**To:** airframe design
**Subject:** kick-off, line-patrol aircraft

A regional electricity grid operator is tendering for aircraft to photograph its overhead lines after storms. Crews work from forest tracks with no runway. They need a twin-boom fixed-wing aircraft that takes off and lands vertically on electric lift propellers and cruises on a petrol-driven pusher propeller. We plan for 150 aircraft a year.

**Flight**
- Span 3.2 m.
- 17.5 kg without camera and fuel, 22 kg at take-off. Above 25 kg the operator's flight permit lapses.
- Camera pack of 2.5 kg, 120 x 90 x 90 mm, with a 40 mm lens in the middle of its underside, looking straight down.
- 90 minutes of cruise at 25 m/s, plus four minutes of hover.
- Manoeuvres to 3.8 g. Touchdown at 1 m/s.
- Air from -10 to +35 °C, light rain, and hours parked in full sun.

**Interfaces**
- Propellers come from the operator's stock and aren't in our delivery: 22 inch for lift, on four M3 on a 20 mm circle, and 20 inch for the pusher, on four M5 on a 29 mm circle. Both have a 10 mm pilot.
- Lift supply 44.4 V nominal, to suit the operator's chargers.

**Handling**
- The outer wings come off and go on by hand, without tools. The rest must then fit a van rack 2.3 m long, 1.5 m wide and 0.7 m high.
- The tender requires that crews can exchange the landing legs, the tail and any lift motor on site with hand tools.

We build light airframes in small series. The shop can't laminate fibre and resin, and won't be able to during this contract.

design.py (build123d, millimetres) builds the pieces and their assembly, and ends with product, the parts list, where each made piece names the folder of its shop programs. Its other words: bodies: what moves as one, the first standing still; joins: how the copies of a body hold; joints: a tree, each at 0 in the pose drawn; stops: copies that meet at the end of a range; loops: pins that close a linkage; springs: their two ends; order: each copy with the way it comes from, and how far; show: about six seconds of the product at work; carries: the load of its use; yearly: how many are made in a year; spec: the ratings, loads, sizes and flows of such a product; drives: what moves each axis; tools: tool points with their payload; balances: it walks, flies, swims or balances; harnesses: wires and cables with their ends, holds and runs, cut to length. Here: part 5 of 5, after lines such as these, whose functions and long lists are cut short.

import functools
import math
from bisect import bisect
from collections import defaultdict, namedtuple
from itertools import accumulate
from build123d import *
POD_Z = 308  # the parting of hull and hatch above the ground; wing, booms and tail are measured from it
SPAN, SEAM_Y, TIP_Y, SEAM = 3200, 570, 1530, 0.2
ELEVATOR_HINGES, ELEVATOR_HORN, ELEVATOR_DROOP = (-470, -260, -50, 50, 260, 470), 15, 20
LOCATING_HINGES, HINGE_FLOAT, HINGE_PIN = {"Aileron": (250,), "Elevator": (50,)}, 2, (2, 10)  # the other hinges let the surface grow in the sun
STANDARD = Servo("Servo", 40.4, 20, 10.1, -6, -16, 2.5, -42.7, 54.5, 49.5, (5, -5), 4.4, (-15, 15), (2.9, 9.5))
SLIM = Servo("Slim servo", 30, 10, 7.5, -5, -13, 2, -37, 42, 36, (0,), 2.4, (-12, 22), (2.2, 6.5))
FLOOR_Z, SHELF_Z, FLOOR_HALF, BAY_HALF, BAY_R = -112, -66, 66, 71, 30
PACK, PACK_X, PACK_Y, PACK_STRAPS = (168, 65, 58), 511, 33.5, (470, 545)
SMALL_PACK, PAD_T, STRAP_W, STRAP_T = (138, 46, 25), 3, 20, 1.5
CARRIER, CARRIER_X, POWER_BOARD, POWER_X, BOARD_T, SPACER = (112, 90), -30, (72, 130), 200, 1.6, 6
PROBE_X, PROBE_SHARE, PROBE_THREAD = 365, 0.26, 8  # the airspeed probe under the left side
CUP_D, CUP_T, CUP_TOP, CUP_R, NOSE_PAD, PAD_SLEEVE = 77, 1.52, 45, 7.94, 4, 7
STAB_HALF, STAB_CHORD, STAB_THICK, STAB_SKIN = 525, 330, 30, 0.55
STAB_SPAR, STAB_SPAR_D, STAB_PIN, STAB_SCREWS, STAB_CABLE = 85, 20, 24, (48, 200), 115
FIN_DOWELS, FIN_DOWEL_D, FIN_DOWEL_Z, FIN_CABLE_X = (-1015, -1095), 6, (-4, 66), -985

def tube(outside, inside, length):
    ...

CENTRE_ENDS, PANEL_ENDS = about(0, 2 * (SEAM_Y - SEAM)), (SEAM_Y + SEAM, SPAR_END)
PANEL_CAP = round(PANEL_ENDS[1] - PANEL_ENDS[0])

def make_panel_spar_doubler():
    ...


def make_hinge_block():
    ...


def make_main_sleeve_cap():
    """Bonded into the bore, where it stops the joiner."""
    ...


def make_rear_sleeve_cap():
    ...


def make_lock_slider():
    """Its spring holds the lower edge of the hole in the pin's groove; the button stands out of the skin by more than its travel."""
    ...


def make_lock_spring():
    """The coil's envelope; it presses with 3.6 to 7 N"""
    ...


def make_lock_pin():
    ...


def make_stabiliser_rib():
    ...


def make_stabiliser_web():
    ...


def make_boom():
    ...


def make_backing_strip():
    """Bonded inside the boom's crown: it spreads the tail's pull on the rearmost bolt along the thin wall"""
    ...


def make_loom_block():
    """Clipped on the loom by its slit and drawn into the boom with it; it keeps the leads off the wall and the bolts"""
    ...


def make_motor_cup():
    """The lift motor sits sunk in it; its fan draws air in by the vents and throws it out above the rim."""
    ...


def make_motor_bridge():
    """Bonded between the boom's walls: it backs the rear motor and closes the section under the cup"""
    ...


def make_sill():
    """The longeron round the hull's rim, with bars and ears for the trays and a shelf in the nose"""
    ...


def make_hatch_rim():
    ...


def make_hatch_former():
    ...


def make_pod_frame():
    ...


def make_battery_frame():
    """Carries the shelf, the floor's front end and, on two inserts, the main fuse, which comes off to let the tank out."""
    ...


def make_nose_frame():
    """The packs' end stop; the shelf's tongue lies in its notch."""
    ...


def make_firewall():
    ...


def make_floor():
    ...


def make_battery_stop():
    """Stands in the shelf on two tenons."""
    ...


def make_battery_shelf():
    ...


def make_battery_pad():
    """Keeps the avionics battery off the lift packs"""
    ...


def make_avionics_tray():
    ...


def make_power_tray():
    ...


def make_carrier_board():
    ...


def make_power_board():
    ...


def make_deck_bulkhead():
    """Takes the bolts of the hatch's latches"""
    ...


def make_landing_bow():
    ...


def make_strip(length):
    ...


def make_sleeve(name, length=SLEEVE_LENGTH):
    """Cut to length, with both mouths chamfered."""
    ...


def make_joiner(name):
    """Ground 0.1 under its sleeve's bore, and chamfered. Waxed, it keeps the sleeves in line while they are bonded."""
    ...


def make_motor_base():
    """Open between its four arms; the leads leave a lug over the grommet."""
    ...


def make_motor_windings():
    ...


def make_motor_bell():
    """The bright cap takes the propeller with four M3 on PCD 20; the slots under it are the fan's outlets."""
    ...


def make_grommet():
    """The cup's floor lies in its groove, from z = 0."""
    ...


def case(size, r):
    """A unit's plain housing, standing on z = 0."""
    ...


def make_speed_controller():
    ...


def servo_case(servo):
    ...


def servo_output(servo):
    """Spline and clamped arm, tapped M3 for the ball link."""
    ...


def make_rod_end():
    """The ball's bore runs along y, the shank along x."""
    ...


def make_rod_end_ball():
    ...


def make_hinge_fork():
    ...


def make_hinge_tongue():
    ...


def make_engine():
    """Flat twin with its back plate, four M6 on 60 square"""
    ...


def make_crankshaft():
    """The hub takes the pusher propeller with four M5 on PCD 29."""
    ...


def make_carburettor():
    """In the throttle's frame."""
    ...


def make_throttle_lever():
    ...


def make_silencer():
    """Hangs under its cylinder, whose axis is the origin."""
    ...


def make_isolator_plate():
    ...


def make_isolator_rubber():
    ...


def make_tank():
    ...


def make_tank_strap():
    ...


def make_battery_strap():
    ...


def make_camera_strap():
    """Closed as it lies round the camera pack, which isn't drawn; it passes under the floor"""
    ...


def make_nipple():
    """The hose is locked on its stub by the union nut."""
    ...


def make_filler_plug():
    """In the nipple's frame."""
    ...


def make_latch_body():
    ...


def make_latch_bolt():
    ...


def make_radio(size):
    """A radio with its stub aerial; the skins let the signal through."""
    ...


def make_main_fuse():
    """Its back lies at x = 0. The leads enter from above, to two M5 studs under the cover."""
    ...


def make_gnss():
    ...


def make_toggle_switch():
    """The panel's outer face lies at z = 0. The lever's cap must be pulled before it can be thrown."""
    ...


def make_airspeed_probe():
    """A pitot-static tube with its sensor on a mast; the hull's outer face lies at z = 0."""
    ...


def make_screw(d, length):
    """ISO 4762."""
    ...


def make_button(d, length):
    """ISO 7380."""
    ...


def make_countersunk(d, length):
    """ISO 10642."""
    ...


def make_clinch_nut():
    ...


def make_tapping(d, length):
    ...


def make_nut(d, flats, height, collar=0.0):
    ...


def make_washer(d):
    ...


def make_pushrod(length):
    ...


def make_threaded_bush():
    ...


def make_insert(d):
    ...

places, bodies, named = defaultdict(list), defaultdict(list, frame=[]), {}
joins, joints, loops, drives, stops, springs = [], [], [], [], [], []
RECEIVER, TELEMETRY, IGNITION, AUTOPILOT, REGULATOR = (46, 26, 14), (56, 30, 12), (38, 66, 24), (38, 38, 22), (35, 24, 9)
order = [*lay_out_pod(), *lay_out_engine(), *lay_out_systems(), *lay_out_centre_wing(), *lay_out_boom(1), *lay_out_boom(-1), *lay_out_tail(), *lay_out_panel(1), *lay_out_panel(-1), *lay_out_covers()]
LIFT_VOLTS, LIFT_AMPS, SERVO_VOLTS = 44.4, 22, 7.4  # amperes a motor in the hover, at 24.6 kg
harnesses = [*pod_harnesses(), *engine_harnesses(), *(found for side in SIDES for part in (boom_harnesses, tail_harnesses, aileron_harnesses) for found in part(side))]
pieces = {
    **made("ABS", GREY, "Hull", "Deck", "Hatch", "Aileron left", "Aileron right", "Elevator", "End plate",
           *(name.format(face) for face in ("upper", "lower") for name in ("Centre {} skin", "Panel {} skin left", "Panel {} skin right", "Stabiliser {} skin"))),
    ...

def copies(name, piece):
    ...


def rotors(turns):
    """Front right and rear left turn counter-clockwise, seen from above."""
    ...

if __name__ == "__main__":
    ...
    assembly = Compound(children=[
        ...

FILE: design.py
        *copies("Panel spar doubler", make_panel_spar_doubler()),  # Panel spar doubler
        *copies("Hinge block", make_hinge_block()),  # Hinge block
        *copies("Main sleeve cap", make_main_sleeve_cap()),  # Main sleeve cap
        *copies("Rear sleeve cap", make_rear_sleeve_cap()),  # Rear sleeve cap
        *copies("Stabiliser rib", make_stabiliser_rib()),  # Stabiliser rib
        *copies("Stabiliser web", make_stabiliser_web()),  # Stabiliser web
        *copies("Pod frame", make_pod_frame()),  # Pod frame
        *copies("Battery frame", make_battery_frame()),  # Battery frame
        *copies("Nose frame", make_nose_frame()),  # Nose frame
        *copies("Firewall", make_firewall()),  # Firewall
        *copies("Floor", make_floor()),  # Floor
        *copies("Battery shelf", make_battery_shelf()),  # Battery shelf
        *copies("Battery stop", make_battery_stop()),  # Battery stop
        *copies("Sill", make_sill()),  # Sill
        *copies("Hatch rim", make_hatch_rim()),  # Hatch rim
        *copies("Hatch former", make_hatch_former()),  # Hatch former
        *copies("Deck bulkhead", make_deck_bulkhead()),  # Deck bulkhead
        *copies("Avionics tray", make_avionics_tray()),  # Avionics tray
        *copies("Power tray", make_power_tray()),  # Power tray
        *copies("Boom", make_boom()),  # Boom
        *copies("Landing bow", make_landing_bow()),  # Landing bow
        *copies("Motor cup", make_motor_cup()),  # Motor cup
        *copies("Motor bridge", make_motor_bridge()),  # Motor bridge
        *copies("Backing strip", make_backing_strip()),  # Backing strip
        *copies("Lock slider", make_lock_slider()),  # Lock slider
        *copies("Lock spring", make_lock_spring()),  # Lock spring
        *copies("Lock pin", make_lock_pin()),  # Lock pin
        *copies("Battery pad", make_battery_pad()),  # Battery pad
        *copies("Loom block", make_loom_block()),  # Loom block
        *copies("Carrier board", make_carrier_board()),  # Carrier board
        *copies("Power board", make_power_board()),  # Power board
        *copies("Centre spar cap", make_strip(2 * CENTRE_ENDS[1])),  # Centre spar cap
        *copies("Panel spar cap", make_strip(PANEL_CAP)),  # Panel spar cap
        *copies("Torque tube", make_sleeve("Main", 2 * CENTRE_ENDS[1])),  # Torque tube
        *copies("Main sleeve", make_sleeve("Main")),  # Main sleeve
        *copies("Rear sleeve", make_sleeve("Rear")),  # Rear sleeve
        *copies("Main joiner", make_joiner("Main")),  # Main joiner
        *copies("Rear joiner", make_joiner("Rear")),  # Rear joiner
        *copies("Stabiliser spar", tube(STAB_SPAR_D, STAB_SPAR_D - 2, 2 * (STAB_HALF + STAB_PIN))),  # Stabiliser spar
        *copies("Fin dowel", tube(FIN_DOWEL_D, 3, FIN_DOWEL_Z[1] - FIN_DOWEL_Z[0])),  # Fin dowel
        *copies("Motor base", make_motor_base()),  # Motor base
        *copies("Motor windings", make_motor_windings()),  # Motor windings
        *copies("Motor bell", make_motor_bell()),  # Motor bell
        *copies("Speed controller", make_speed_controller()),  # Speed controller
        *copies("Engine", make_engine()),  # Engine
        *copies("Crankshaft", make_crankshaft()),  # Crankshaft
        *copies("Carburettor", make_carburettor()),  # Carburettor
        *copies("Throttle lever", make_throttle_lever()),  # Throttle lever
        *copies("Silencer", make_silencer()),  # Silencer
        *copies("Isolator plate", make_isolator_plate()),  # Isolator plate
        *copies("Isolator rubber", make_isolator_rubber()),  # Isolator rubber
        *copies("Ignition unit", case(IGNITION, 2)),  # Ignition unit
        *copies("Fuel tank", make_tank()),  # Fuel tank
        *copies("Fuel nipple", make_nipple()),  # Fuel nipple
        *copies("Filler plug", make_filler_plug()),  # Filler plug
        *copies("Tank strap", make_tank_strap()),  # Tank strap
        *copies("Battery strap", make_battery_strap()),  # Battery strap
        *copies("Camera strap", make_camera_strap()),  # Camera strap
        *copies("Lift battery", case(PACK, 4)),  # Lift battery
        *copies("Avionics battery", case(SMALL_PACK, 4)),  # Avionics battery
        *copies("Main fuse", make_main_fuse()),  # Main fuse
        *copies("Autopilot", case(AUTOPILOT, 2)),  # Autopilot
        *copies("Satellite receiver", make_gnss()),  # Satellite receiver
        *copies("Receiver", make_radio(RECEIVER)),  # Receiver
        *copies("Telemetry radio", make_radio(TELEMETRY)),  # Telemetry radio
        *copies("Arming switch", make_toggle_switch()),  # Arming switch
        *copies("Ignition switch", make_toggle_switch()),  # Ignition switch
        *copies("Airspeed probe", make_airspeed_probe()),  # Airspeed probe
        *copies("Standby regulator", case(REGULATOR, 1)),  # Standby regulator
        *copies("Grommet", make_grommet()),  # Grommet
        *copies("Pad sleeve", tube(PAD_SLEEVE, 4.3, NOSE_PAD)),  # Pad sleeve
        *copies("Servo case", servo_case(STANDARD)),  # Servo case
        *copies("Slim servo case", servo_case(SLIM)),  # Slim servo case
        *copies("Servo output", servo_output(STANDARD)),  # Servo output
        *copies("Slim servo output", servo_output(SLIM)),  # Slim servo output
        *copies("Rod end", make_rod_end()),  # Rod end
        *copies("Rod end ball", make_rod_end_ball()),  # Rod end ball
        *copies("Hinge fork", make_hinge_fork()),  # Hinge fork
        *copies("Hinge tongue", make_hinge_tongue()),  # Hinge tongue
        *copies("Latch body", make_latch_body()),  # Latch body
        *copies("Latch bolt", make_latch_bolt()),  # Latch bolt
        *copies("Magnet", tube(6, 0, 3)),  # Magnet
        *copies("Hatch dowel", tube(4, 0, 10)),  # Hatch dowel
        *copies("Spacer", tube(6, 3.2, SPACER)),  # Spacer
        *copies("Threaded bush", make_threaded_bush()),  # Threaded bush
        *copies("Clinch nut", make_clinch_nut()),  # Clinch nut
        *copies("Switch nut", make_nut(6, 10, 3.2)),  # Switch nut
        *copies("Nipple nut", make_nut(6, 10, 3.2)),  # Nipple nut
        *copies("Probe nut", make_nut(PROBE_THREAD, 13, 4)),  # Probe nut
        *copies("Hinge pin", tube(HINGE_PIN[0], 0, HINGE_PIN[1])),  # Hinge pin
        *copies("Pushrod 25", make_pushrod(25)),  # Pushrod 25
        *copies("Pushrod 65", make_pushrod(65)),  # Pushrod 65
        *copies("Insert M3", make_insert(3)),  # Insert M3
        *copies("Insert M4", make_insert(4)),  # Insert M4
        *copies("Insert M5", make_insert(5)),  # Insert M5
        *copies("Insert M6", make_insert(6)),  # Insert M6
        *copies("Washer M5", make_washer(5)),  # Washer M5
        *copies("Tapping screw 2.2x6.5", make_tapping(2.2, 6.5)),  # Tapping screw 2.2x6.5
        *copies("Jam nut M3", make_nut(3, 5.5, 1.5)),  # Jam nut M3
        *copies("Screw M3x10", make_screw(3, 10)),  # Screw M3x10
        *copies("Tapping screw 2.9x9.5", make_tapping(2.9, 9.5)),  # Tapping screw 2.9x9.5
        *copies("Washer M6", make_washer(6)),  # Washer M6
        *copies("Screw M6x16", make_screw(6, 16)),  # Screw M6x16
        *copies("Screw M6x12", make_screw(6, 12)),  # Screw M6x12
        *copies("Screw M3x16", make_screw(3, 16)),  # Screw M3x16
        *copies("Lock nut M3", make_nut(3, 5.5, 2.4, 1.6)),  # Lock nut M3
        *copies("Washer M3", make_washer(3)),  # Washer M3
        *copies("Screw M3x8", make_screw(3, 8)),  # Screw M3x8
        *copies("Screw M6x25", make_screw(6, 25)),  # Screw M6x25
        *copies("Button screw M3x5", make_button(3, 5)),  # Button screw M3x5
        *copies("Button screw M4x8", make_button(4, 8)),  # Button screw M4x8
        *copies("Washer M4", make_washer(4)),  # Washer M4
        *copies("Screw M4x12", make_screw(4, 12)),  # Screw M4x12
        *copies("Screw M4x10", make_screw(4, 10)),  # Screw M4x10
        *copies("Screw M5x16", make_screw(5, 16)),  # Screw M5x16
        *copies("Screw M5x25", make_screw(5, 25)),  # Screw M5x25
        *copies("Screw M3x14", make_screw(3, 14)),  # Screw M3x14
        *copies("Screw M4x25", make_screw(4, 25)),  # Screw M4x25
        *copies("Lock nut M6", make_nut(6, 10, 5.2, 1.8)),  # Lock nut M6
        *copies("Button screw M3x6", make_button(3, 6)),  # Button screw M3x6
        *copies("Countersunk screw M3x8", make_countersunk(3, 8)),  # Countersunk screw M3x8
    ])

product = {
    "name": "Twin-boom fixed-wing VTOL aircraft, 3.2 m span",
    "yearly": 150,
    "pieces": pieces,
    "bodies": bodies,
    "joins": joins,
    "joints": sorted(joints, key=lambda joint: joint["on"] != "frame"),
    "loops": loops,
    "stops": stops,
    "springs": springs,
    "drives": drives,
    "tools": [{"on": "Floor-1", "at": [280, 0, POD_Z + FLOOR_Z], "payload_kg": 2.5}],
    "carries": [{"on": ["Floor-1"], "newtons": 25}],
    "balances": True,
    "harnesses": harnesses,
    "order": order,
    "show": [
        {"move": {"left aileron": 22, "right aileron": -16, "elevator": 44, "left rudder": 24, "right rudder": -24}, "seconds": 1},  # control check
        {"move": {"left aileron": -16, "right aileron": 22, "elevator": 0, "left rudder": -24, "right rudder": 24}, "seconds": 1},
        {"move": {**rotors(4), "left aileron": 0, "right aileron": 0, "elevator": ELEVATOR_DROOP, "left rudder": 0, "right rudder": 0, "throttle": -30}, "seconds": 1.5, "steady": True},  # hover
        {"move": {**rotors(8), "throttle": 30, "pusher": 1440}, "seconds": 1.5, "steady": True},  # transition
        {"move": {"pusher": 2880, "left aileron": 12, "right aileron": -12, "elevator": 30, "left rudder": 10, "right rudder": -10}, "seconds": 1.5, "steady": True},  # a turn on the wing
    ],
    "spec": {"grams": 17500,
             "size": [None, SPAN, None], "volts": LIFT_VOLTS, "hot": {"Engine-1": 150, "Silencer-1": 200, "Silencer-2": 200}},
}
